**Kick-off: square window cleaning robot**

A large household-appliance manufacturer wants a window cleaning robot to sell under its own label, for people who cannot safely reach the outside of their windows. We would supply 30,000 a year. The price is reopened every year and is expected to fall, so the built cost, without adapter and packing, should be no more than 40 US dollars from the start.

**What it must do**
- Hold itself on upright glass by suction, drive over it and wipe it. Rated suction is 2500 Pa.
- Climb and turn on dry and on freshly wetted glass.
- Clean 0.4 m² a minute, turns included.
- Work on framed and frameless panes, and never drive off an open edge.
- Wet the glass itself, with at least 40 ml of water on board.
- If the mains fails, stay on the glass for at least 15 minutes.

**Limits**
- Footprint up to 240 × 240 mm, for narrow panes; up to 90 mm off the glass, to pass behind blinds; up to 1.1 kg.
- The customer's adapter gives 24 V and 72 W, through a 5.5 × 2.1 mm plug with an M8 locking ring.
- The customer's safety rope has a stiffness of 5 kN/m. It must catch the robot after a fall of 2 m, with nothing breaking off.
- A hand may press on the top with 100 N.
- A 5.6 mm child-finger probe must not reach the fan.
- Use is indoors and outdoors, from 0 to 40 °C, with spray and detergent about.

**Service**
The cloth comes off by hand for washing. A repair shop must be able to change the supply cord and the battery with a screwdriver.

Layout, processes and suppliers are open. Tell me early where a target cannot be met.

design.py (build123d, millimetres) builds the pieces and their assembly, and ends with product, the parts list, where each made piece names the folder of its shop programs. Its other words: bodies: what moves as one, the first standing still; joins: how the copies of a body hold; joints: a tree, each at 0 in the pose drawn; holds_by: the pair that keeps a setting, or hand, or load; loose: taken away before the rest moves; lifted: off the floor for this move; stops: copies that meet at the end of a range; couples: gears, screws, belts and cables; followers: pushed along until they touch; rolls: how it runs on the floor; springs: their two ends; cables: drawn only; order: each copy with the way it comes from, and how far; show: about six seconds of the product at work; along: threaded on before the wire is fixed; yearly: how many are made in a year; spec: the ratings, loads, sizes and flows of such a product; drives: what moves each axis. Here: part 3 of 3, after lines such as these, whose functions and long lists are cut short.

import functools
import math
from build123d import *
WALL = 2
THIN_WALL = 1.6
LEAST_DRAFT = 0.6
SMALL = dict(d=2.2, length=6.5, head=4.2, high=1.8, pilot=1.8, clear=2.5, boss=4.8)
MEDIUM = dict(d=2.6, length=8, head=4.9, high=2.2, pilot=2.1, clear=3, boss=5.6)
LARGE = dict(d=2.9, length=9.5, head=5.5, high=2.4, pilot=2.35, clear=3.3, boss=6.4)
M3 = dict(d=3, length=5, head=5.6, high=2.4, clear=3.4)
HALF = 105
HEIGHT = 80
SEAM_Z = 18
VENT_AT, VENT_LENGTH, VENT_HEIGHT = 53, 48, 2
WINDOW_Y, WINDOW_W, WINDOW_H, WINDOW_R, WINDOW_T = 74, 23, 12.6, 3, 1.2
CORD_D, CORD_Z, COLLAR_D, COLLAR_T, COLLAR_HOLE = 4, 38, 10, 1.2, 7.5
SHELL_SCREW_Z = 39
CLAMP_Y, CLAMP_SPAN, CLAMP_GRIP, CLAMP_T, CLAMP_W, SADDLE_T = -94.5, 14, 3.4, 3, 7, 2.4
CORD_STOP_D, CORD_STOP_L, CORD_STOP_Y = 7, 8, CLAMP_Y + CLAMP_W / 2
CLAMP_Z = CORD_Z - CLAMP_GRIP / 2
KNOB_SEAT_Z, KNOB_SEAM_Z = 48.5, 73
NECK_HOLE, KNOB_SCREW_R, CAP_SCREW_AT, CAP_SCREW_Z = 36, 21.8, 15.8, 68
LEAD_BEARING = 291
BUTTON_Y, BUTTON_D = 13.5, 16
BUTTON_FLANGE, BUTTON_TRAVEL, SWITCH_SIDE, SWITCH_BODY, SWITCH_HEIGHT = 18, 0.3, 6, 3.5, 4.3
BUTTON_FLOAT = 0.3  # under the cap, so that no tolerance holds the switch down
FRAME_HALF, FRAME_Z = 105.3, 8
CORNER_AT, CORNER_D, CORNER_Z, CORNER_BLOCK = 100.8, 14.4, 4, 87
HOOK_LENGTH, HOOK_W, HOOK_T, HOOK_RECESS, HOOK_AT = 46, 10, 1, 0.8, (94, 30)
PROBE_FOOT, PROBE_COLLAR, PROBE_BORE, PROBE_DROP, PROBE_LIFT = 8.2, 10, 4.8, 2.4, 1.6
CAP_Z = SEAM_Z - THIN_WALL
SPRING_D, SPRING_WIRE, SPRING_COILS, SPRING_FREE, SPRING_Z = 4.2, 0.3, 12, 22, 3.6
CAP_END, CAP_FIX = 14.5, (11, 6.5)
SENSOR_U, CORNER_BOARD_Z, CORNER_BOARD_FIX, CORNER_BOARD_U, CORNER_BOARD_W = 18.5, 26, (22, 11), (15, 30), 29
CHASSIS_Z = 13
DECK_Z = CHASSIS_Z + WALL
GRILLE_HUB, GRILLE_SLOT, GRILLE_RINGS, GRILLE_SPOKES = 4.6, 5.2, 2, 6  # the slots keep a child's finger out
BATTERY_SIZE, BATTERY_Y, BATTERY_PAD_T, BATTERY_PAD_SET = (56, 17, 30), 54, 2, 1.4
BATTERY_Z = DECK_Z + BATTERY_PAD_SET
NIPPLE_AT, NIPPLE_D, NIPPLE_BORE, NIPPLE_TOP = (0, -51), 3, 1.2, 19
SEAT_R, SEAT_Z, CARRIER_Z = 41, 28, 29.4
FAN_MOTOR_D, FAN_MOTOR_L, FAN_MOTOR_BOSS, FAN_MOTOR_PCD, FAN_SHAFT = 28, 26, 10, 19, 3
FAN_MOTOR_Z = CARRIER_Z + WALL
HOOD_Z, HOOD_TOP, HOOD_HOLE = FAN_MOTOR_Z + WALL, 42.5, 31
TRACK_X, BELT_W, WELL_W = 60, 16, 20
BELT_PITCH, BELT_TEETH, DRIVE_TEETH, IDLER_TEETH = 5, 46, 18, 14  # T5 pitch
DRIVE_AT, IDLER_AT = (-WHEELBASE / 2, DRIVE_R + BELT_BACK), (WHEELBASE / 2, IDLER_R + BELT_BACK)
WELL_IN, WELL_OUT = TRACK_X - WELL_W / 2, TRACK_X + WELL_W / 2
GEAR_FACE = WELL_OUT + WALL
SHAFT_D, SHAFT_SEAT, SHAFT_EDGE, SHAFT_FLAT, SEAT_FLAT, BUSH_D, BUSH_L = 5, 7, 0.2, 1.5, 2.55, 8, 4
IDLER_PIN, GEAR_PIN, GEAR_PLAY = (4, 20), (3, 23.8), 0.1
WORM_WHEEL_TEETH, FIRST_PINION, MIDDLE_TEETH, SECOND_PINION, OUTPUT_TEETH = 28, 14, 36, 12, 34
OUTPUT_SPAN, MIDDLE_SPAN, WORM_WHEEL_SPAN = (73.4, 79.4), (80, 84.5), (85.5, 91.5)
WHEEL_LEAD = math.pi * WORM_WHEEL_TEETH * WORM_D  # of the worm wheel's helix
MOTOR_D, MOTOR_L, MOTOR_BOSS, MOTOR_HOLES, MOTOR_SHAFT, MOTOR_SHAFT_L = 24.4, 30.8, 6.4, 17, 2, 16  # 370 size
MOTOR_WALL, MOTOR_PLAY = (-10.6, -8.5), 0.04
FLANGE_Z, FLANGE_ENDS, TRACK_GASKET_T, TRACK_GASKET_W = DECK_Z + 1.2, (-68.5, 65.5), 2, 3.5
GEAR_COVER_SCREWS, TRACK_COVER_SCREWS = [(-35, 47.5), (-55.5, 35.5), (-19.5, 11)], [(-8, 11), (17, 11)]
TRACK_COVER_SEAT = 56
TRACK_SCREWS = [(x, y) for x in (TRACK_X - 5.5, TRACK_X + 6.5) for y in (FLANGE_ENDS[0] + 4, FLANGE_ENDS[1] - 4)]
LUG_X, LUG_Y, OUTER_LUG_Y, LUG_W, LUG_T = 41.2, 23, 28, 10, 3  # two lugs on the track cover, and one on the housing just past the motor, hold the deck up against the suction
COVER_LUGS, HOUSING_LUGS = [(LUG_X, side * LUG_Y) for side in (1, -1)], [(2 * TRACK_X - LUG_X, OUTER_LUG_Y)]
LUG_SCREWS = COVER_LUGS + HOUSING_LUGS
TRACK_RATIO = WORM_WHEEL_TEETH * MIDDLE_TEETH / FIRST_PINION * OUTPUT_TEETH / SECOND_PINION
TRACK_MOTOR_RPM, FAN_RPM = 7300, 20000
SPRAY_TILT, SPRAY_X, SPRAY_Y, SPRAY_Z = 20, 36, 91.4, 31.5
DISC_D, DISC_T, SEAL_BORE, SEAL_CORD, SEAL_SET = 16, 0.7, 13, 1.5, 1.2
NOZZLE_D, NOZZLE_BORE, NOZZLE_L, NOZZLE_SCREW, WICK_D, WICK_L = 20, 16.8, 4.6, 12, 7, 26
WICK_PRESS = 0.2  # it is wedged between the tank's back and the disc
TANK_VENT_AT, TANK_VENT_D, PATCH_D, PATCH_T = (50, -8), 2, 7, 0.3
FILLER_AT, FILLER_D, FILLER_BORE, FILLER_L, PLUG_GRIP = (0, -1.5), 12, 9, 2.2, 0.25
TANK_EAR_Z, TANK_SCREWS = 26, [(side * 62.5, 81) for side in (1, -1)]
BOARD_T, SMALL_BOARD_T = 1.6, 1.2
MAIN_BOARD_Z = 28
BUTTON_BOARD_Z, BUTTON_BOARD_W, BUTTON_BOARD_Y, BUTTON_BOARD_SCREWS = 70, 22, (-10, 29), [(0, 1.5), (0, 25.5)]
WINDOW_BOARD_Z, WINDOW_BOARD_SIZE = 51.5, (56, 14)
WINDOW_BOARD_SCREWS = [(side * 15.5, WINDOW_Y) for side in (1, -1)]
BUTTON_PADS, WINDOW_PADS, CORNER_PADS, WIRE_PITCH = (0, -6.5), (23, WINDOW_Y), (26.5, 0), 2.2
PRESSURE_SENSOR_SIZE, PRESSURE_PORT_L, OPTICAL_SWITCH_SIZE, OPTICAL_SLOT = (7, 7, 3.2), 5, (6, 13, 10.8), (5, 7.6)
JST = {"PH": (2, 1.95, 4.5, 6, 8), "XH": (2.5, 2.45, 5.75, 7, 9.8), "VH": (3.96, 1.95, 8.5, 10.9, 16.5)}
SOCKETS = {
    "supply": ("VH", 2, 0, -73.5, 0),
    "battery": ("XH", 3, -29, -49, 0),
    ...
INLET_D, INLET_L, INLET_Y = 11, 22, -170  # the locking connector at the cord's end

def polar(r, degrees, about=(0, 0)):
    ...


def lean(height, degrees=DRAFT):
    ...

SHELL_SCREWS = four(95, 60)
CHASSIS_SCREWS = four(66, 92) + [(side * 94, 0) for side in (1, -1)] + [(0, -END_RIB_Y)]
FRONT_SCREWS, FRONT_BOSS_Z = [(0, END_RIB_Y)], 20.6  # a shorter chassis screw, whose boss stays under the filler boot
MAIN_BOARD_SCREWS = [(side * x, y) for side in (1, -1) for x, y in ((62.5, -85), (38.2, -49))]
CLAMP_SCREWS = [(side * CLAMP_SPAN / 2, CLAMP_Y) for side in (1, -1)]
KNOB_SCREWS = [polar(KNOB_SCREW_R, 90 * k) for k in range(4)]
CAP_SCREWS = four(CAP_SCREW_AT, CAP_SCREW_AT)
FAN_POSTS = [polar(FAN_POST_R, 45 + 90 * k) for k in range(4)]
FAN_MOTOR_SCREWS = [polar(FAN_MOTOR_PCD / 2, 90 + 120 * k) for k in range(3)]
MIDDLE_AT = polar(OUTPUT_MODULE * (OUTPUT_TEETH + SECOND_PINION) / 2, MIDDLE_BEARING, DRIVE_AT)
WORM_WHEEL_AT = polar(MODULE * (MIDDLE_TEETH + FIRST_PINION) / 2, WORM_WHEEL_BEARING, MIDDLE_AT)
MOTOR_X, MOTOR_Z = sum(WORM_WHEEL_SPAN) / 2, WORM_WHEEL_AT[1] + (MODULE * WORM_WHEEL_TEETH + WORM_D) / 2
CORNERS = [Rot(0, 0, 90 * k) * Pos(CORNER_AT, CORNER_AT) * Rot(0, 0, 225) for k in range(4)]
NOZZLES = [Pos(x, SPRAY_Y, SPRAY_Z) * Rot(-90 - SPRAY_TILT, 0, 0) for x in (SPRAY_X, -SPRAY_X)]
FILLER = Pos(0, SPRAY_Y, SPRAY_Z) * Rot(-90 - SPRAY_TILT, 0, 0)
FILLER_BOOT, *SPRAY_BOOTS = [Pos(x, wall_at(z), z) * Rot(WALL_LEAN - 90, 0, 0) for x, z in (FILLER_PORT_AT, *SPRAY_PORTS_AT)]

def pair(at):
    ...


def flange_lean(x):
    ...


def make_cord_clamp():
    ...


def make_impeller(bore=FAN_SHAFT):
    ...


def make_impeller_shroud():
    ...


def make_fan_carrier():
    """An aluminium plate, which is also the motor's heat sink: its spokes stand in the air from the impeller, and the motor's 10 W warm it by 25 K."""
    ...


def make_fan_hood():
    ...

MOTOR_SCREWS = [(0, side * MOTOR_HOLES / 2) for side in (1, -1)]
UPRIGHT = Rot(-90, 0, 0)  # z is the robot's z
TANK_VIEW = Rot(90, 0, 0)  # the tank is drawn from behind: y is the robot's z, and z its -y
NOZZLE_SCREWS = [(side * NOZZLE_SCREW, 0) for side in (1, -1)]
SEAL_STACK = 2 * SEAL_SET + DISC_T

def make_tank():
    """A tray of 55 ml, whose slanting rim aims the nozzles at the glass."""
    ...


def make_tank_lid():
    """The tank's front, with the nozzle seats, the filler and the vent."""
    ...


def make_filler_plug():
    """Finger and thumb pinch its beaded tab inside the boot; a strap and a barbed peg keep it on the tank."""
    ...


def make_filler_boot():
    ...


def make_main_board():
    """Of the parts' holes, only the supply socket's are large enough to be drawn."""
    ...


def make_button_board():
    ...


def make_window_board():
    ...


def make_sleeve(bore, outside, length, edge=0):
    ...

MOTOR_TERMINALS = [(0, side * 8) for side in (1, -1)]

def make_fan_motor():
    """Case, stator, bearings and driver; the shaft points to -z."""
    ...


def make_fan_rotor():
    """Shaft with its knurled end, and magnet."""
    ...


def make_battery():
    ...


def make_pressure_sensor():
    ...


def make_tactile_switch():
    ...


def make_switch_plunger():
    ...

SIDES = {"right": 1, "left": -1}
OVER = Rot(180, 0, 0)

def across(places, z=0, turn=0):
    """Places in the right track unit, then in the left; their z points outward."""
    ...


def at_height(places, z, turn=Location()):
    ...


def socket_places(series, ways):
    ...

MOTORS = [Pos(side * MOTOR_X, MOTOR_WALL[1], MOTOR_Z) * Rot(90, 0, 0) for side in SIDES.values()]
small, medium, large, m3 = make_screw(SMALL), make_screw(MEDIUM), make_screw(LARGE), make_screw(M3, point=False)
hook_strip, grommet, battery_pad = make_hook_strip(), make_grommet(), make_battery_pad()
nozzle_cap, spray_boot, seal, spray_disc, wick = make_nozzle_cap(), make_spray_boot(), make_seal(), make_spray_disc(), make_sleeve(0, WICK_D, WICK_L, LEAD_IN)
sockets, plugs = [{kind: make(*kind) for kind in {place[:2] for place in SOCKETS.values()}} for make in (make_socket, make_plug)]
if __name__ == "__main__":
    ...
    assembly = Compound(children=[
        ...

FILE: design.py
        Pos(0, 0, CARRIER_Z) * make_fan_carrier(),  # Fan carrier-1
        *[place * grommet for place in at_height(FAN_POSTS, CARRIER_Z)],  # Grommet
        Pos(0, 0, FAN_MOTOR_Z) * make_fan_motor(),  # Fan motor-1
        Pos(0, 0, FAN_MOTOR_Z) * make_fan_rotor(),  # Fan motor rotor-1
        Location() * make_impeller(),  # Impeller-1
        Location() * make_impeller_shroud(),  # Impeller shroud-1
        Location() * make_fan_hood(),  # Fan hood-1
        TANK_VIEW * make_tank(),  # Tank-1
        FILLER * make_tank_lid(),  # Tank lid-1
        FILLER * Pos(*FILLER_AT) * make_filler_plug(),  # Filler plug-1
        FILLER_BOOT * make_filler_boot(),  # Filler boot-1
        *[place * spray_boot for place in SPRAY_BOOTS],  # Spray boot
        *[nozzle * Pos(0, 0, SEAL_SET + WICK_PRESS - WICK_L) * wick for nozzle in NOZZLES],  # Wick
        FILLER * Pos(*TANK_VENT_AT) * make_sleeve(0, PATCH_D, PATCH_T),  # Vent patch-1
        *[nozzle * Pos(0, 0, z) * seal for z in (SEAL_SET / 2, SEAL_STACK - SEAL_SET / 2) for nozzle in NOZZLES],  # Disc seal
        *[nozzle * Pos(0, 0, SEAL_SET) * spray_disc for nozzle in NOZZLES],  # Spray disc
        *[nozzle * nozzle_cap for nozzle in NOZZLES],  # Nozzle cap
        Pos(0, BATTERY_Y, BATTERY_Z) * make_battery(),  # Battery-1
        *[Pos(0, BATTERY_Y, z) * battery_pad for z in (DECK_Z, BATTERY_Z + BATTERY_SIZE[2])],  # Battery pad
        Pos(0, 0, MAIN_BOARD_Z) * make_main_board(),  # Main board-1
        Pos(*NIPPLE_AT, MAIN_BOARD_Z) * OVER * make_pressure_sensor(),  # Pressure sensor-1
        Pos(*NIPPLE_AT, DECK_Z) * make_sleeve(NIPPLE_D - 0.5, NIPPLE_D + 1.5, MAIN_BOARD_Z - PRESSURE_SENSOR_SIZE[2] - DECK_Z),  # Pressure tube-1
        *[place * sockets["VH", 2] for place in socket_places("VH", 2)],  # Socket VH2
        *[place * sockets["XH", 6] for place in socket_places("XH", 6)],  # Socket XH6
        *[place * sockets["XH", 3] for place in socket_places("XH", 3)],  # Socket XH3
        *[place * sockets["PH", 2] for place in socket_places("PH", 2)],  # Socket PH2
        *[place * sockets["PH", 3] for place in socket_places("PH", 3)],  # Socket PH3
        *[place * sockets["PH", 4] for place in socket_places("PH", 4)],  # Socket PH4
        *[place * plugs["VH", 2] for place in socket_places("VH", 2)],  # Plug VH2
        *[place * plugs["XH", 6] for place in socket_places("XH", 6)],  # Plug XH6
        *[place * plugs["XH", 3] for place in socket_places("XH", 3)],  # Plug XH3
        *[place * plugs["PH", 2] for place in socket_places("PH", 2)],  # Plug PH2
        *[place * plugs["PH", 3] for place in socket_places("PH", 3)],  # Plug PH3
        *[place * plugs["PH", 4] for place in socket_places("PH", 4)],  # Plug PH4
        Pos(0, CORD_STOP_Y, CORD_Z) * UPRIGHT * make_sleeve(CORD_D, CORD_STOP_D, CORD_STOP_L),  # Cord stop-1
        Pos(0, CLAMP_Y, CLAMP_Z) * Rot(0, 180, 0) * make_cord_clamp(),  # Cord clamp-1
        Pos(0, 0, WINDOW_BOARD_Z) * make_window_board(),  # Window board-1
        Pos(0, 0, BUTTON_BOARD_Z) * make_button_board(),  # Button board-1
        Pos(0, BUTTON_Y, BUTTON_BOARD_Z + BOARD_T) * make_tactile_switch(),  # Power switch-1
        Pos(0, BUTTON_Y, BUTTON_BOARD_Z + BOARD_T) * make_switch_plunger(),  # Power switch plunger-1
        *[place * large for place in at_height(SHELL_SCREWS, SHELL_SCREW_Z - WALL, OVER)],  # Shell screw
        *[place * large for place in at_height(CHASSIS_SCREWS, CHASSIS_Z - WALL, OVER)],  # Chassis screw
        *[place * medium for place in at_height(FRONT_SCREWS, CHASSIS_Z - WALL, OVER)],  # Front screw
        *[place * medium for place in at_height(KNOB_SCREWS, KNOB_SEAT_Z - WALL, OVER) + at_height(CAP_SCREWS, CAP_SCREW_Z - WALL, OVER)],  # Knob screw
        *[place * OVER * medium for place in across(TRACK_COVER_SCREWS, TRACK_COVER_SEAT - WALL)],  # Track cover screw
        *[place * medium for place in across(GEAR_COVER_SCREWS, GEAR_FACE + WALL)],  # Gear cover screw
        *[Pos(side * x, y, FLANGE_Z + WALL - flange_lean(x)) * medium for side in SIDES.values() for x, y in TRACK_SCREWS],  # Track screw
        *[Pos(side * x, y, FLANGE_Z + LUG_T - lean(root - x, LEAST_DRAFT)) * medium for places, root in ((COVER_LUGS, WELL_IN), (HOUSING_LUGS, GEAR_FACE)) for side in SIDES.values() for x, y in places],  # Track screw
        *[place * medium for place in at_height(FAN_POSTS, HOOD_Z + WALL)],  # Fan screw
        *[place * medium for place in at_height(TANK_SCREWS, TANK_EAR_Z + WALL)],  # Tank screw
        *[place * medium for place in at_height(MAIN_BOARD_SCREWS, MAIN_BOARD_Z + BOARD_T)],  # Main board screw
        *[place * medium for place in at_height(CLAMP_SCREWS, CLAMP_Z - CLAMP_T, OVER)],  # Clamp screw
        *[corner * Pos(*CAP_FIX, SEAM_Z) * small for corner in CORNERS],  # Corner cap screw
        *[corner * place * small for corner in CORNERS for place in at_height(pair(CORNER_BOARD_FIX), CORNER_BOARD_Z + SMALL_BOARD_T)],  # Corner board screw
        *[place * small for place in at_height(BUTTON_BOARD_SCREWS, BUTTON_BOARD_Z, OVER) + at_height(WINDOW_BOARD_SCREWS, WINDOW_BOARD_Z, OVER)],  # Small board screw
        *[nozzle * place * small for nozzle in NOZZLES for place in at_height(NOZZLE_SCREWS, NOZZLE_L + THIN_WALL)],  # Nozzle screw
        *[place * Pos(*at, MOTOR_WALL[1] - MOTOR_WALL[0] - flange_lean(MOTOR_X)) * m3 for place in MOTORS for at in MOTOR_SCREWS],  # Track motor screw
        *[place * m3 for place in at_height(FAN_MOTOR_SCREWS, CARRIER_Z, OVER)],  # Fan motor screw
    ])


# The product

UP, DOWN, AHEAD, BEHIND = [0, 0, 1], [0, 0, -1], [0, 1, 0], [0, -1, 0]
SPRAY_WAY = [0, *polar(1, -SPRAY_TILT)]
WHITE, ORANGE, GREY, BLACK = "#f4f4f7 plastic", "#ee6232 plastic", "#8e9196 plastic", "#1b1b1d plastic"


def copies(name, count, first=1):
    return [f"{name}-{k}" for k in range(first, first + count)]


def made(name, material, finish, **more):
    return {name: {"folder": name.lower().replace(" ", "_"), "material": material, "finish": finish, **more}}


def bought(name, what, finish, material, grams, **more):
    return {name: {"bought": what, "finish": finish, "material": material, "grams": grams, **more}}


def standard(what, *names):
    return {name: {"bought": what} for name in names}


def tapping(size):
    return f"TAPPING {size['d']}x{size['length']}"


def tapped(places, depth):
    return [{"male": False, "d": M3["d"], "pitch": 0.5, "from": [x, y, 0], "to": [x, y, depth]} for x, y in places]


def put(names, way=UP, travel=40):
    return {"put": [names] if isinstance(names, str) else names, "from": way, "travel": travel}


def group(name, first, *steps):
    return {"group": name, "steps": [{"put": [first] if isinstance(first, str) else first}, *steps]}


def lead(d, colour, *corners):
    """A cable along straight runs, with a round bend at each corner."""
    points = [Vector(p) for p in corners]
    ways = [(b - a).normalized() for a, b in zip(points, points[1:])]
    through = [(points[0], ways[0])]
    for corner, before, after in zip(points[1:], ways, ways[1:]):
        reach = 3.2 * d * math.tan(math.radians(before.get_angle(after)) / 2)
        through += [(corner - before * reach, before), (corner + after * reach, after)]
    through.append((points[-1], ways[-1]))
    return {"d": d, "finish": colour + " rubber", "through": [["frame", list(point), list(way)] for point, way in through]}


def into_plug(name, height, pin):
    """The last two corners of a lead: over its plug, and on it. Pins count from the plug's middle."""
    series, _, x, y, turn = SOCKETS[name]
    at = polar(pin * JST[series][0], turn, (x, y))
    return (*at, height), (*at, MAIN_BOARD_Z + BOARD_T + JST[series][4])


def loom(d, colours, start, route, plug, height):
    """Cores side by side, each from its own terminal to its own pin; start gives the first corners for a pin."""
    pins = [k - (len(colours) - 1) / 2 for k in range(len(colours))]
    return [lead(d, colour, *start(pin), *[(x + pin * (d + 0.1), y, z) for x, y, z in route], *into_plug(plug, height, pin)) for pin, colour in zip(pins, colours)]


def track_joints(side, k):
    sign = SIDES[side]
    hinge = lambda name, x, at, axis: {"name": f"{side} {name}", "type": "hinge", "on": "frame", "moves": f"{side} {name}", "at": [sign * x, *at], "axis": axis}
    return [
        hinge("track", TRACK_X, DRIVE_AT, [1, 0, 0]),
        hinge("idler", TRACK_X, IDLER_AT, [1, 0, 0]),
        hinge("middle gear", MIDDLE_SPAN[0], MIDDLE_AT, [1, 0, 0]),
        hinge("worm wheel", WORM_WHEEL_SPAN[0], WORM_WHEEL_AT, [1, 0, 0]),
        hinge("motor", MOTOR_X, (MOTOR_WALL[1], MOTOR_Z), AHEAD),
    ]


def track_bodies(side, k):
    return {
        f"{side} track": [f"Drive shaft-{k}", f"Drive wheel-{k}", f"Drive wheel-{k + 2}", f"Output gear-{k}"],
        f"{side} idler": [f"Idler-{k}", f"Idler-{k + 2}"],
        f"{side} middle gear": [f"Middle gear-{k}"],
        f"{side} worm wheel": [f"Worm wheel-{k}"],
        f"{side} motor": [f"Track motor rotor-{k}", f"Worm-{k}"],
    }


def track_couples(side, k):
    return [
        *[{"follows": f"{side} idler", "drive": f"{side} track", "between": [f"Idler-{half}", f"Drive wheel-{half}"], "belt": f"Belt-{k}"} for half in (k, k + 2)],
        {"follows": f"{side} middle gear", "drive": f"{side} track", "ratio": -OUTPUT_TEETH / SECOND_PINION, "between": [f"Middle gear-{k}", f"Output gear-{k}"]},
        {"follows": f"{side} worm wheel", "drive": f"{side} middle gear", "ratio": -MIDDLE_TEETH / FIRST_PINION, "between": [f"Worm wheel-{k}", f"Middle gear-{k}"]},
        {"follows": f"{side} motor", "drive": f"{side} worm wheel", "ratio": WORM_WHEEL_TEETH, "between": [f"Worm-{k}", f"Worm wheel-{k}"]},
    ]


def track_joins(side, k):
    hand = side.title()
    return [
        [f"Worm-{k}", f"Track motor rotor-{k}", "press"],
        [f"Drive wheel-{k}", f"Drive shaft-{k}", "press"],
        [f"Drive wheel-{k + 2}", f"Drive shaft-{k}", "press"],
        [f"Idler-{k + 2}", f"Idler-{k}", "press"],
        [f"Tread-{k}", f"Belt-{k}", "overmould"],
        [f"Output gear-{k}", f"Drive shaft-{k}", "press"],
        # The bushes are also shut in between their seats' floors and the shaft's shoulders
        [f"Bush-{k}", f"{hand} track housing-1", "press"],
        [f"Bush-{k + 2}", f"{hand} track cover-1", "press"],
    ]


def track_order(side, k):
    hand, out, inward = side.title(), [SIDES[side], 0, 0], [-SIDES[side], 0, 0]
    return [
        group(f"{side} motor", [f"Track motor-{k}", f"Track motor rotor-{k}"], put(f"Worm-{k}", BEHIND)),
        group(f"{side} wheel", f"Drive shaft-{k}", put(f"Drive wheel-{k}", out)),
        group(f"{side} belt", f"Belt-{k}", {"put": [f"Tread-{k}"], "in_place": "poured"}),
        group(f"{side} cover", f"{hand} track cover-1", put(f"Bush-{k + 2}", out)),
        group(
            f"{side} track",
            f"{hand} track housing-1",
            put(f"@{side} motor", out),
            put(copies("Track motor screw", 2, 2 * k - 1), BEHIND, 70),
            put([f"Bush-{k}", f"Idler pin-{k}"], inward),
            put(f"@{side} wheel", inward),
            put(f"Idler-{k}", inward),
            put(f"@{side} belt", inward),
            put([f"Drive wheel-{k + 2}", f"Idler-{k + 2}"], inward),
            put(f"@{side} cover", inward),
            put(copies("Track cover screw", 2, 2 * k - 1), inward),
            put(copies("Gear pin", 2, 2 * k - 1), out),
            put(f"Output gear-{k}", out),
            put(f"Middle gear-{k}", out),
            {**put(f"Worm wheel-{k}", out), "lead": WHEEL_LEAD, "at": [0, *WORM_WHEEL_AT]},
            # Worm, teeth and pins get 0.5 g of PTFE-filled synthetic grease, NLGI 2, of a grade that acetal and ABS bear
            put(f"{hand} gear cover-1", out),
            put(copies("Gear cover screw", 3, 3 * k - 2), out),
        ),
    ]


def side_leads(side, k):
    sign = SIDES[side]
    at = lambda *points: [(sign * x, y, z) for x, y, z in points]
    tab = MOTOR_WALL[1] + MOTOR_L + 3.5
    upper, lower = (MOTOR_Z + y for _, y in MOTOR_TERMINALS)
    rising = lambda corner, top: lambda pin: [(corner * Pos(CORNER_PADS[0], pin * WIRE_PITCH, z)).position for z in (CORNER_BOARD_Z + SMALL_BOARD_T, top)]
    disc = lambda pin: [(NOZZLES[k - 1] * Pos(pin, y, SEAL_SET + DISC_T)).position for y in (-DISC_D / 2, -DISC_D / 2 - 7.5)]
    return [
        lead(1.2, "red", *at((MOTOR_X, tab, upper), (MOTOR_X, tab + 6, upper), (49, tab + 6, 44), (49, -20, 44)), *into_plug(f"{side} motor", 44, sign / 2)),
        lead(1.2, "black", *at((MOTOR_X, tab, lower), (MOTOR_X, tab + 8, lower), (76, tab + 8, 41), (47, tab + 8, 42), (47, -20, 44)), *into_plug(f"{side} motor", 44, -sign / 2)),
        *loom(0.9, SIGNAL_CORES, rising(CORNERS[k - 1], 46), at((60, 55, 48), (58, -35, 47)), f"front {side} corner", 47),
        *loom(0.9, SIGNAL_CORES, rising(CORNERS[-k], 45), [], f"rear {side} corner", 45),
        *loom(0.8, ("red", "black"), disc, at((44, 62, 47), (44, -30, 46)), f"{side} spray", 45),
    ]


def from_cord(pin):
    _, y, z = CORD_END
    return [(1.6 * pin, y, z), (1.6 * pin, y + 3.2 * CORE_D, z), (1.6 * pin, y + 3.2 * CORE_D, CORD_LOOP[0][2])]


def from_battery(pin):
    return [(x, BATTERY_Y + 2 * pin, 42) for x in (-BATTERY_SIZE[0] / 2, -41 + 1.5 * pin)]


def from_fan(pin):
    return [(*polar(r, FAN_LEAD_BEARING + math.degrees(1.2 * pin / r)), OVER_HOOD) for r in (FAN_MOTOR_D / 2, 34)]


def from_button(pin):
    """Down the neck, between its wall and the fan motor."""
    pad, gap = (BUTTON_PADS[0] + pin * WIRE_PITCH, BUTTON_PADS[1]), (FAN_MOTOR_D + NECK_HOLE) / 4
    return [(*pad, BUTTON_BOARD_Z), (*pad, BUTTON_BOARD_Z - 4), *[(*polar(r, LEAD_BEARING + math.degrees(pin / r)), z) for r, z in ((gap, 61), (gap, OVER_HOOD), (34, OVER_HOOD))]]


def from_window(pin):
    return [(WINDOW_PADS[0], WINDOW_Y + pin * WIRE_PITCH, z) for z in (WINDOW_BOARD_Z, 47.5)]


def both(part):
    return [item for k, side in enumerate(SIDES, 1) for item in part(side, k)]


SOCKET_COPIES = [copy for series, ways in sorted({place[:2] for place in SOCKETS.values()}) for copy in copies(f"Socket {series}{ways}", len(socket_places(series, ways)))]
PLUG_COPIES = [copy.replace("Socket", "Plug") for copy in SOCKET_COPIES]
BOOT_COPIES = ["Filler boot-1", *copies("Spray boot", 2)]
TRACK_MOTOR = f"brushed DC motor, 370 size, 24 V 4 W, {TRACK_MOTOR_RPM} rpm, 4 mN m continuous"
FAN_MOTOR = f"brushless DC motor 28 mm with two ball bearings and speed-holding driver for 11 to 26 V, input limited to 2.3 A, 1500 rpm/V, 24 V 52 W, {FAN_RPM} rpm"
SWITCH = "tactile switch 6 x 6 x 4.3, 4.9 N"
CORD_END = (0, CORD_STOP_Y + CORD_STOP_L, CORD_Z)
FAN_LEAD_BEARING, OVER_HOOD = 250, HOOD_TOP + 1.9
# The loops let the shell stand on its rear side while its leads are plugged in
SERVICE_LOOP = [(9, -58, 47), (9, -80, 48), (22, -80, 48)]
CORE_D, CORD_LOOP = 1.5, [(-20, -80, 52), (-20, -66, 52)]
SIGNAL_CORES = ("red", "yellow", "black")
PROBE_AXES = [tuple(corner.position)[:2] for corner in CORNERS]

product = {
    "name": "Square window cleaning robot",
    "yearly": 30000,
    "pieces": {
        **made("Shell", "ABS", WHITE),
        **made("Large ring", "ABS", ORANGE),
        **made("Window", "PC", "#101012 plastic"),
        **made("Knob body", "ABS", WHITE),
        **made("Knob cap", "ABS", WHITE),
        **made("Small ring", "ABS", ORANGE),
        **made("Button", "PC", "#e4f1f3 plastic"),
        **made("Cord collar", "rubber EPDM", "black rubber"),
        **made("Frame", "ABS", ORANGE),
        **made("Corner cap", "ABS", ORANGE),
        **made("Probe", "acetal (POM)", BLACK),
        **made("Probe spring", "stainless steel 304", "stainless steel"),
        **made("Cloth", "fabric", "grey fabric"),
        **made("Pad backing", "foam", "white foam"),
        **made("Pad loop", "fabric", "white fabric"),
        **made("Frame gasket", "foam", "black foam"),
        **made("Chassis", "ABS", GREY),
        **made("Cord clamp", "ABS", GREY),
        **made("Battery pad", "foam", "black foam"),
        **made("Track gasket", "foam", "black foam"),
        **made("Right track housing", "ABS", BLACK),
        **made("Left track housing", "ABS", BLACK),
        **made("Right track cover", "ABS", BLACK),
        **made("Left track cover", "ABS", BLACK),
        **made("Right gear cover", "ABS", BLACK),
        **made("Left gear cover", "ABS", BLACK),
        **made("Worm", "brass C360", "brass"),
        **made("Worm wheel", "acetal (POM)", WHITE),
        **made("Middle gear", "zinc", "zinc"),
        **made("Output gear", "acetal (POM)", WHITE),
        **made("Drive shaft", "stainless steel 303", "stainless steel"),
        **made("Drive wheel", "acetal (POM)", WHITE),
        **made("Idler", "acetal (POM)", WHITE),
        **made("Tread", "silicone", "dark grey rubber"),
        **made("Fan gasket", "foam", "black foam"),
        **made("Fan carrier", "aluminium 5052-H32", "aluminium"),
        **made("Fan hood", "ABS", BLACK),
        **made("Impeller", "PA6-GF30", "#3a3c40 plastic"),
        **made("Impeller shroud", "PA6-GF30", "#3a3c40 plastic"),
        **made("Tank", "ABS", "#cfe0ea plastic"),
        **made("Tank lid", "ABS", "#cfe0ea plastic"),
        **made("Nozzle cap", "ABS", WHITE),
        **made("Filler plug", "silicone", "white rubber"),
        **made("Filler boot", "silicone", "white rubber"),
        **made("Spray boot", "silicone", "white rubber"),
        **made("Main board", "FR4", "green FR4"),
        **made("Button board", "FR4", "green FR4"),
        **made("Window board", "FR4", "green FR4"),
        **made("Corner board", "FR4", "green FR4"),
        **bought("Track motor", TRACK_MOTOR, "zinc steel", "steel", 36, threads=tapped(MOTOR_SCREWS, -3.6)),
        **bought("Track motor rotor", TRACK_MOTOR, "copper", "steel", 15),
        **bought("Belt", f"timing belt T{BELT_PITCH} x {BELT_PITCH * BELT_TEETH}, {BELT_W} wide, CR with aramid cords and fabric-faced teeth", "black rubber", "rubber CR", 7),
        **bought("Fan motor", FAN_MOTOR, "aluminium", "aluminium", 56, threads=tapped(FAN_MOTOR_SCREWS, 4.2)),
        **bought("Fan motor rotor", FAN_MOTOR, "steel", "steel", 14),
        **bought("Battery", "lithium-ion pack 14.8 V 500 mAh with protection circuit and thermistor", "#2a5db0 plastic", "lithium-ion cells", 60),
        **bought("Spray disc", "ultrasonic mesh atomiser disc 16 mm, 110 kHz 1.5 W", "stainless steel", "stainless steel 316", 0.8),
        **bought("Wick", f"cotton wick {WICK_D} x {WICK_L}", "white felt", "felt", 0.2),
        **bought("Vent patch", f"self-adhesive water-repellent acrylic vent membrane {PATCH_D} mm", WHITE, "acrylic", 0.02),
        **bought("Cord stop", f"crimp stop {CORD_STOP_D} x {CORD_STOP_L} for {CORD_D} mm cord, over its folded-back aramid strain member, holds 800 N", "brass", "brass", 1.7),
        **bought("Bush", f"sintered bronze bush {SHAFT_D} x {BUSH_D} x {BUSH_L}", "bronze", "sintered bronze", 0.8),
        **bought("Gear pin", "needle roller DIN 5402-3, {} x {}".format(*GEAR_PIN), "steel", "bearing steel 100Cr6", 1.3),
        **bought("Grommet", "rubber grommet for an 8 mm hole", "black rubber", "rubber EPDM", 0.4),
        **bought("Hook strip", f"self-adhesive hook tape {HOOK_W} x {HOOK_LENGTH}", "black fabric", "fabric", 0.25),
        **bought("Pressure tube", "silicone tube 2.5 x 4.5", "white rubber", "silicone", 0.1),
        **bought("Pressure sensor", "pressure sensor XGZP6859D, -10 kPa", BLACK, "PPS", 0.4),
        **bought("Optical switch", "slotted optical switch ITR9608", BLACK, "PC", 0.6),
        **bought("Power switch", SWITCH, BLACK, "PA6", 0.2),
        **bought("Power switch plunger", SWITCH, BLACK, "PA6", 0.05),
        **bought("Supply connector", "moulded-on DC socket 5.5 x 2.1 with M8 locking thread, 24 V 5 A, and rope eye for 800 N", BLACK, "PA6", 6),
        **{name: part for series, ways, *_ in SOCKETS.values() for half in ("Socket", "Plug") for name, part in bought(f"{half} {series}{ways}", f"JST {series} {ways}-way {half.lower()}", "#efe9d8 plastic", "PA6", 0.1 * ways).items()},
        **standard(f"ORING {SEAL_BORE}x{SEAL_CORD}", "Disc seal"),
        **standard("ISO2338 {}x{}".format(*IDLER_PIN), "Idler pin"),
        **standard(tapping(LARGE), "Shell screw", "Chassis screw"),
        **standard(tapping(MEDIUM), "Front screw", "Knob screw", "Track cover screw", "Gear cover screw", "Track screw", "Fan screw", "Tank screw", "Main board screw", "Clamp screw"),
        **standard(tapping(SMALL), "Corner cap screw", "Corner board screw", "Small board screw", "Nozzle screw"),
        **standard(f"ISO7045 M3x{M3['length']}", "Track motor screw", "Fan motor screw"),  # with a nylon locking patch, which is not drawn
    },
    "bodies": {
        "frame": ["Frame-1", "Chassis-1", "Shell-1"],
        **track_bodies("right", 1),
        **track_bodies("left", 2),
        "fan": ["Fan motor rotor-1", "Impeller-1", "Impeller shroud-1"],
        **{f"probe {k}": [f"Probe-{k}"] for k in range(1, 5)},
        "button": ["Button-1"],
        "switch": ["Power switch plunger-1"],
        "pad": ["Pad backing-1", "Cloth-1", "Pad loop-1"],
    },

    "joins": [
        ["Large ring-1", "Shell-1", "glue"],
        ["Window-1", "Shell-1", "glue"],
        ["Small ring-1", "Knob cap-1", "glue"],
        ["Cord collar-1", "Shell-1", "snap"],
        ["Cloth-1", "Pad backing-1", "sew"],
        ["Pad loop-1", "Pad backing-1", "sew"],
        *[[strip, "Frame-1", "glue"] for strip in copies("Hook strip", 8)],
        *both(track_joins),
        ["Impeller-1", "Fan motor rotor-1", "press"],
        # Both welds are ultrasonic; their energy directors are not drawn
        ["Impeller shroud-1", "Impeller-1", "weld"],
        ["Tank lid-1", "Tank-1", "weld"],
        ["Filler plug-1", "Tank lid-1", "press"],
        *[[boot, "Shell-1", "snap"] for boot in BOOT_COPIES],
        *[[wick, "Tank lid-1", "press"] for wick in copies("Wick", 2)],
        ["Vent patch-1", "Tank lid-1", "glue"],
        ["Battery pad-1", "Chassis-1", "glue"],
        ["Battery pad-2", "Battery-1", "glue"],
        ["Power switch-1", "Button board-1", "solder"],
        *[[f"Optical switch-{k}", f"Corner board-{k}", "solder"] for k in range(1, 5)],
        *[[part, "Main board-1", "solder"] for part in ["Pressure sensor-1", *SOCKET_COPIES]],
        *[[plug, socket, "press"] for plug, socket in zip(PLUG_COPIES, SOCKET_COPIES)],  # held by their contacts and friction locks
    ],
    "joints": [
        *both(track_joints),
        {"name": "fan", "type": "hinge", "on": "frame", "moves": "fan", "at": [0, 0, FAN_MOTOR_Z], "axis": UP},
        # The glass holds the probes in against their springs, and they drop over its edge
        *[{"name": f"probe {k}", "type": "slide", "on": "frame", "moves": f"probe {k}", "at": [*at, FRAME_Z], "axis": UP, "range": [-PROBE_DROP, PROBE_LIFT], "holds_by": "load", "lifted": True} for k, at in enumerate(PROBE_AXES, 1)],
        # The button rests on the switch, whose dome returns it
        {"name": "button", "type": "slide", "on": "frame", "moves": "button", "at": [0, BUTTON_Y, HEIGHT], "axis": UP, "range": [-BUTTON_TRAVEL, BUTTON_FLOAT], "holds_by": "hand"},
        {"name": "switch", "type": "slide", "on": "frame", "moves": "switch", "at": [0, BUTTON_Y, BUTTON_BOARD_Z + BOARD_T + SWITCH_BODY], "axis": UP, "range": [-BUTTON_TRAVEL, 0]},
        {"name": "pad", "type": "slide", "on": "frame", "moves": "pad", "at": [0, 0, FRAME_Z], "axis": DOWN, "range": [0, 20], "loose": True},  # hook and loop holds it, and it is peeled off for washing
    ],
    "stops": [
        *[{"joint": f"probe {k}", "at": at, "between": [f"Probe-{k}", stop]} for k in range(1, 5) for at, stop in ((-PROBE_DROP, "Frame-1"), (PROBE_LIFT, f"Corner cap-{k}"))],
        {"joint": "button", "at": BUTTON_FLOAT, "between": ["Button-1", "Knob cap-1"]},
        {"joint": "button", "at": -BUTTON_TRAVEL, "between": ["Button-1", "Power switch plunger-1"]},
        {"joint": "switch", "at": -BUTTON_TRAVEL, "between": ["Power switch plunger-1", "Power switch-1"]},
    ],
    "followers": [{"joint": "switch", "between": ["Power switch plunger-1", "Button-1"], "toward": 1}],
    "couples": both(track_couples),  # the motors drive; the trains are listed from the wheels back
    "springs": [{"copy": f"Probe spring-{k}", "from": [f"probe {k}", [*at, SPRING_Z]], "to": ["frame", [*at, CAP_Z]]} for k, at in enumerate(PROBE_AXES, 1)],
    # Suction: the fan gives its rated 2500 Pa at up to 5 l/s, and 2140 Pa against the pad's leak.
    # That presses with 73 N, of which the pad takes 15, the probes 4 and the treads 54; they grip with 48 N on dry glass and 19 N on wet.
    # Tracks: 4 mN m at the motor (6 at its current limit) through 204:1; greased, the train passes 43 %.
    "drives": [
        *[{"joint": f"{side} track", "by": [f"Track motor-{k}", f"Track motor rotor-{k}"], "rated": 0.35, "peak": 0.5, "speed": round(6 * TRACK_MOTOR_RPM / TRACK_RATIO)} for k, side in enumerate(SIDES, 1)],
        {"joint": "fan", "by": ["Fan motor-1", "Fan motor rotor-1"], "rated": 0.02, "peak": 0.03, "speed": 6 * FAN_RPM},
    ],
    "rolls": {"along": AHEAD, "wheels": [[f"{side} track", f"Drive wheel-{k}", f"Drive wheel-{k + 2}"] for k, side in enumerate(SIDES, 1)]},
    # Rails
    #   24 V 3 A: outside adapter, locking connector, cord, socket J1 (10 A), fuse F1, diode D1. It feeds the track bridges, the sprays, the charger and the hold rail.
    #     At most: fan 2.3 A, tracks 0.55, electronics 0.05. Sprays (0.16) and charger (0.22) pause while the tracks turn or push.
    #   Hold rail, 24 V or 11.4 to 16.3 V, 2.4 A: from 24 V through D2, or from the battery (J2, fuse F2, switch Q5) through D3 when the mains fails. It feeds the fan and the 5 V converter.
    #     Q5 is on while the robot works. The fan is wound for the pack: it needs 16.5 V for its full speed and 10.9 V for 14000 rpm, at which it is held on the battery.
    #     That gives 1170 Pa and 40 N, which hold with 26 N on dry glass and 14 N on wet against a load of 12.5 N. It takes 18 W, or 6 of the pack's 7.4 Wh in 20 minutes.
    #   5 V 0.2 A: converter U2; buzzer.  3.3 V 0.1 A: regulator U3; controller U1, gyro U7, sensors and lamps.
    # Loads and inputs
    #   Fan motor, 2.2 A: its own driver, which limits the input to 2.3 A and so gives the peak torque only while it runs up; six cores (two each for supply and return, speed demand, speed signal) to J3, 3 A a contact.
    #   Track motors, 0.19 A, limited to 0.275 A: bridges U5 and U6 with shunts; a red and a black wire each to J6 and J7. The worms hold, so there are no brakes.
    #   Spray discs, 0.08 A each: Q1 and Q2 with ringing chokes; two cores each to J8 and J9.
    #   Corner switches: three cores each to J10 to J13.  Remote receiver: three cores to J5.  Pressure sensor U8: on the main board.
    #   Button and lamps: four cores to J4. The button stops tracks and sprays at once; the fan runs on, and only a long press stops it.
    # The leads along each side of the fan are tied into a loom; the ties are not drawn
    # The adapter, extension lead, safety rope and remote control are loose accessories and are left out.
    # The cord has an aramid strain member for 1200 N
    "cables": [
        lead(CORD_D, "black", (0, INLET_Y, INLET_D / 2), (0, INLET_Y + 7, INLET_D / 2), (0, -HALF - 26, CORD_Z), CORD_END),
        *loom(CORE_D, ("red", "black"), from_cord, CORD_LOOP, "supply", CORD_LOOP[0][2]),
        *loom(1.4, ("black", "white", "red"), from_battery, [(-41, 25, 46), (-38, -25, 46)], "battery", 50),
        *loom(1.1, ("red", "red", "black", "black", "blue", "yellow"), from_fan, [], "fan", 47),
        *loom(0.9, ("blue", "white", "black", "red"), from_button, SERVICE_LOOP, "button", 47),
        *loom(0.9, SIGNAL_CORES, from_window, [(36, 66, 47.5), (40, 45, 46), (39, -25, 46), (31, -55, 48), (31, -72, 48), (25, -72, 48)], "window", 47),
        *both(side_leads),
    ],
    "order": [
        *both(track_order),
        group("impeller", "Impeller-1", put("Impeller shroud-1", DOWN)),
        group("fan", "Fan carrier-1", put(copies("Grommet", 4)), put(["Fan motor-1", "Fan motor rotor-1"]), put(copies("Fan motor screw", 3), DOWN), put("@impeller", DOWN)),
        group("tank", "Tank-1", *[put(names, SPRAY_WAY) for names in ("Tank lid-1", "Vent patch-1", copies("Wick", 2), copies("Disc seal", 2), copies("Spray disc", 2), copies("Disc seal", 2, 3), copies("Nozzle cap", 2), copies("Nozzle screw", 4))]),
        *[group(f"corner board {k}", f"Corner board-{k}", put(f"Optical switch-{k}", DOWN)) for k in range(1, 5)],
        group("main board", "Main board-1", put(SOCKET_COPIES), put("Pressure sensor-1", DOWN)),
        group("button board", "Button board-1", put(["Power switch-1", "Power switch plunger-1"])),
        group("knob", "Knob cap-1", put("Small ring-1"), put("Button-1", DOWN), put("@button board", DOWN), put(copies("Small board screw", 2), DOWN), put("Knob body-1", DOWN), put(copies("Knob screw", 4, 5), DOWN)),
        group(
            "shell",
            "Shell-1",
            put(["Large ring-1", "Window-1"]),
            put("Window board-1", DOWN, 50),
            put(copies("Small board screw", 2, 3), DOWN, 50),
            put("@knob"),
            put(copies("Knob screw", 4), DOWN, 50),
            # The finished cord, with collar, stop and contacts on it, goes in through the hole and under the saddle; its contacts then click into their plug
            {"put": ["Cord stop-1"], "path": [[0, 0, -CORD_STOP_D], [0, -CORD_STOP_L - SADDLE_T - 0.6, 0], [0, 0, CORD_STOP_D], [0, -30, 0]]},
            put("Cord collar-1", BEHIND),
            put("Cord clamp-1", DOWN),
            put(copies("Clamp screw", 2), DOWN),
        ),
        group("pad", "Pad backing-1", put("Cloth-1", DOWN), put("Pad loop-1")),
        {"put": ["Frame-1"]},
        put(copies("Probe", 4)),
        put(copies("Probe spring", 4)),
        put(copies("Corner cap", 4)),
        put(copies("Corner cap screw", 4)),
        put("Frame gasket-1"),
        put("Chassis-1"),
        put([*copies("Chassis screw", len(CHASSIS_SCREWS)), "Front screw-1"], DOWN),
        *[put(f"@corner board {k}") for k in range(1, 5)],
        put(copies("Corner board screw", 8)),
        put([*copies("Track gasket", 2), "Fan gasket-1", "Battery pad-1", "Pressure tube-1"]),
        *[put(f"@{side} track", UP, 60) for side in SIDES],
        put(copies("Track screw", len(SIDES) * len(TRACK_SCREWS + LUG_SCREWS))),
        put("@fan"),
        put("Fan hood-1"),
        put(copies("Fan screw", 4)),
        put("@tank", UP, 50),
        put(copies("Tank screw", 2)),
        put("@main board"),
        put(copies("Main board screw", 4)),
        put("Battery-1", UP, 50),
        put("Battery pad-2"),
        put(PLUG_COPIES),
        put("@shell", UP, 60),
        put(copies("Shell screw", 4), DOWN),
        put("Supply connector-1", BEHIND),  # it comes with the shell, on its cord
        put(BOOT_COPIES, AHEAD),
        {"put": ["Filler plug-1"], "path": [[6 * v for v in SPRAY_WAY], [0, 30, 0]]},
        put(copies("Hook strip", 8), DOWN),
        put("@pad", DOWN),
    ],
    "show": [
        {"move": {"button": -BUTTON_TRAVEL}, "seconds": 0.3},
        {"move": {"button": 0}, "light": True, "seconds": 0.3},
        {"move": {"fan": 1080}, "seconds": 0.8},
        {"move": {"roll": 150, "fan": 4680}, "seconds": 2.5, "steady": True},
        {"move": {"roll": 0, "fan": 8280}, "seconds": 2.5, "steady": True},
    ],
    "spec": {
        "size": [2 * CORNER_AT + CORNER_D, None, HEIGHT],
        "grams": 1000,
        "volts": 24,
        "watts": 72,
        # The pull of a fall of 2 m on a rope of 5 kN/m, and a hand that presses the robot on the glass; both are estimates
        "loads": [{"on": "Cord stop-1", "newtons": 450, "way": BEHIND, "at": [0, CORD_STOP_Y, CORD_Z]}, {"on": "Knob cap-1", "newtons": 100, "way": DOWN, "at": [0, -BUTTON_Y, HEIGHT]}],
        "flows": [{"of": "air", "bar": 0.025, "in": [0, GRILLE_HUB + GRILLE_SLOT / 2, CHASSIS_Z + 0.5], "out": [HALF - 1, VENT_AT, SEAM_Z + VENT_HEIGHT / 2]}],
    },
}
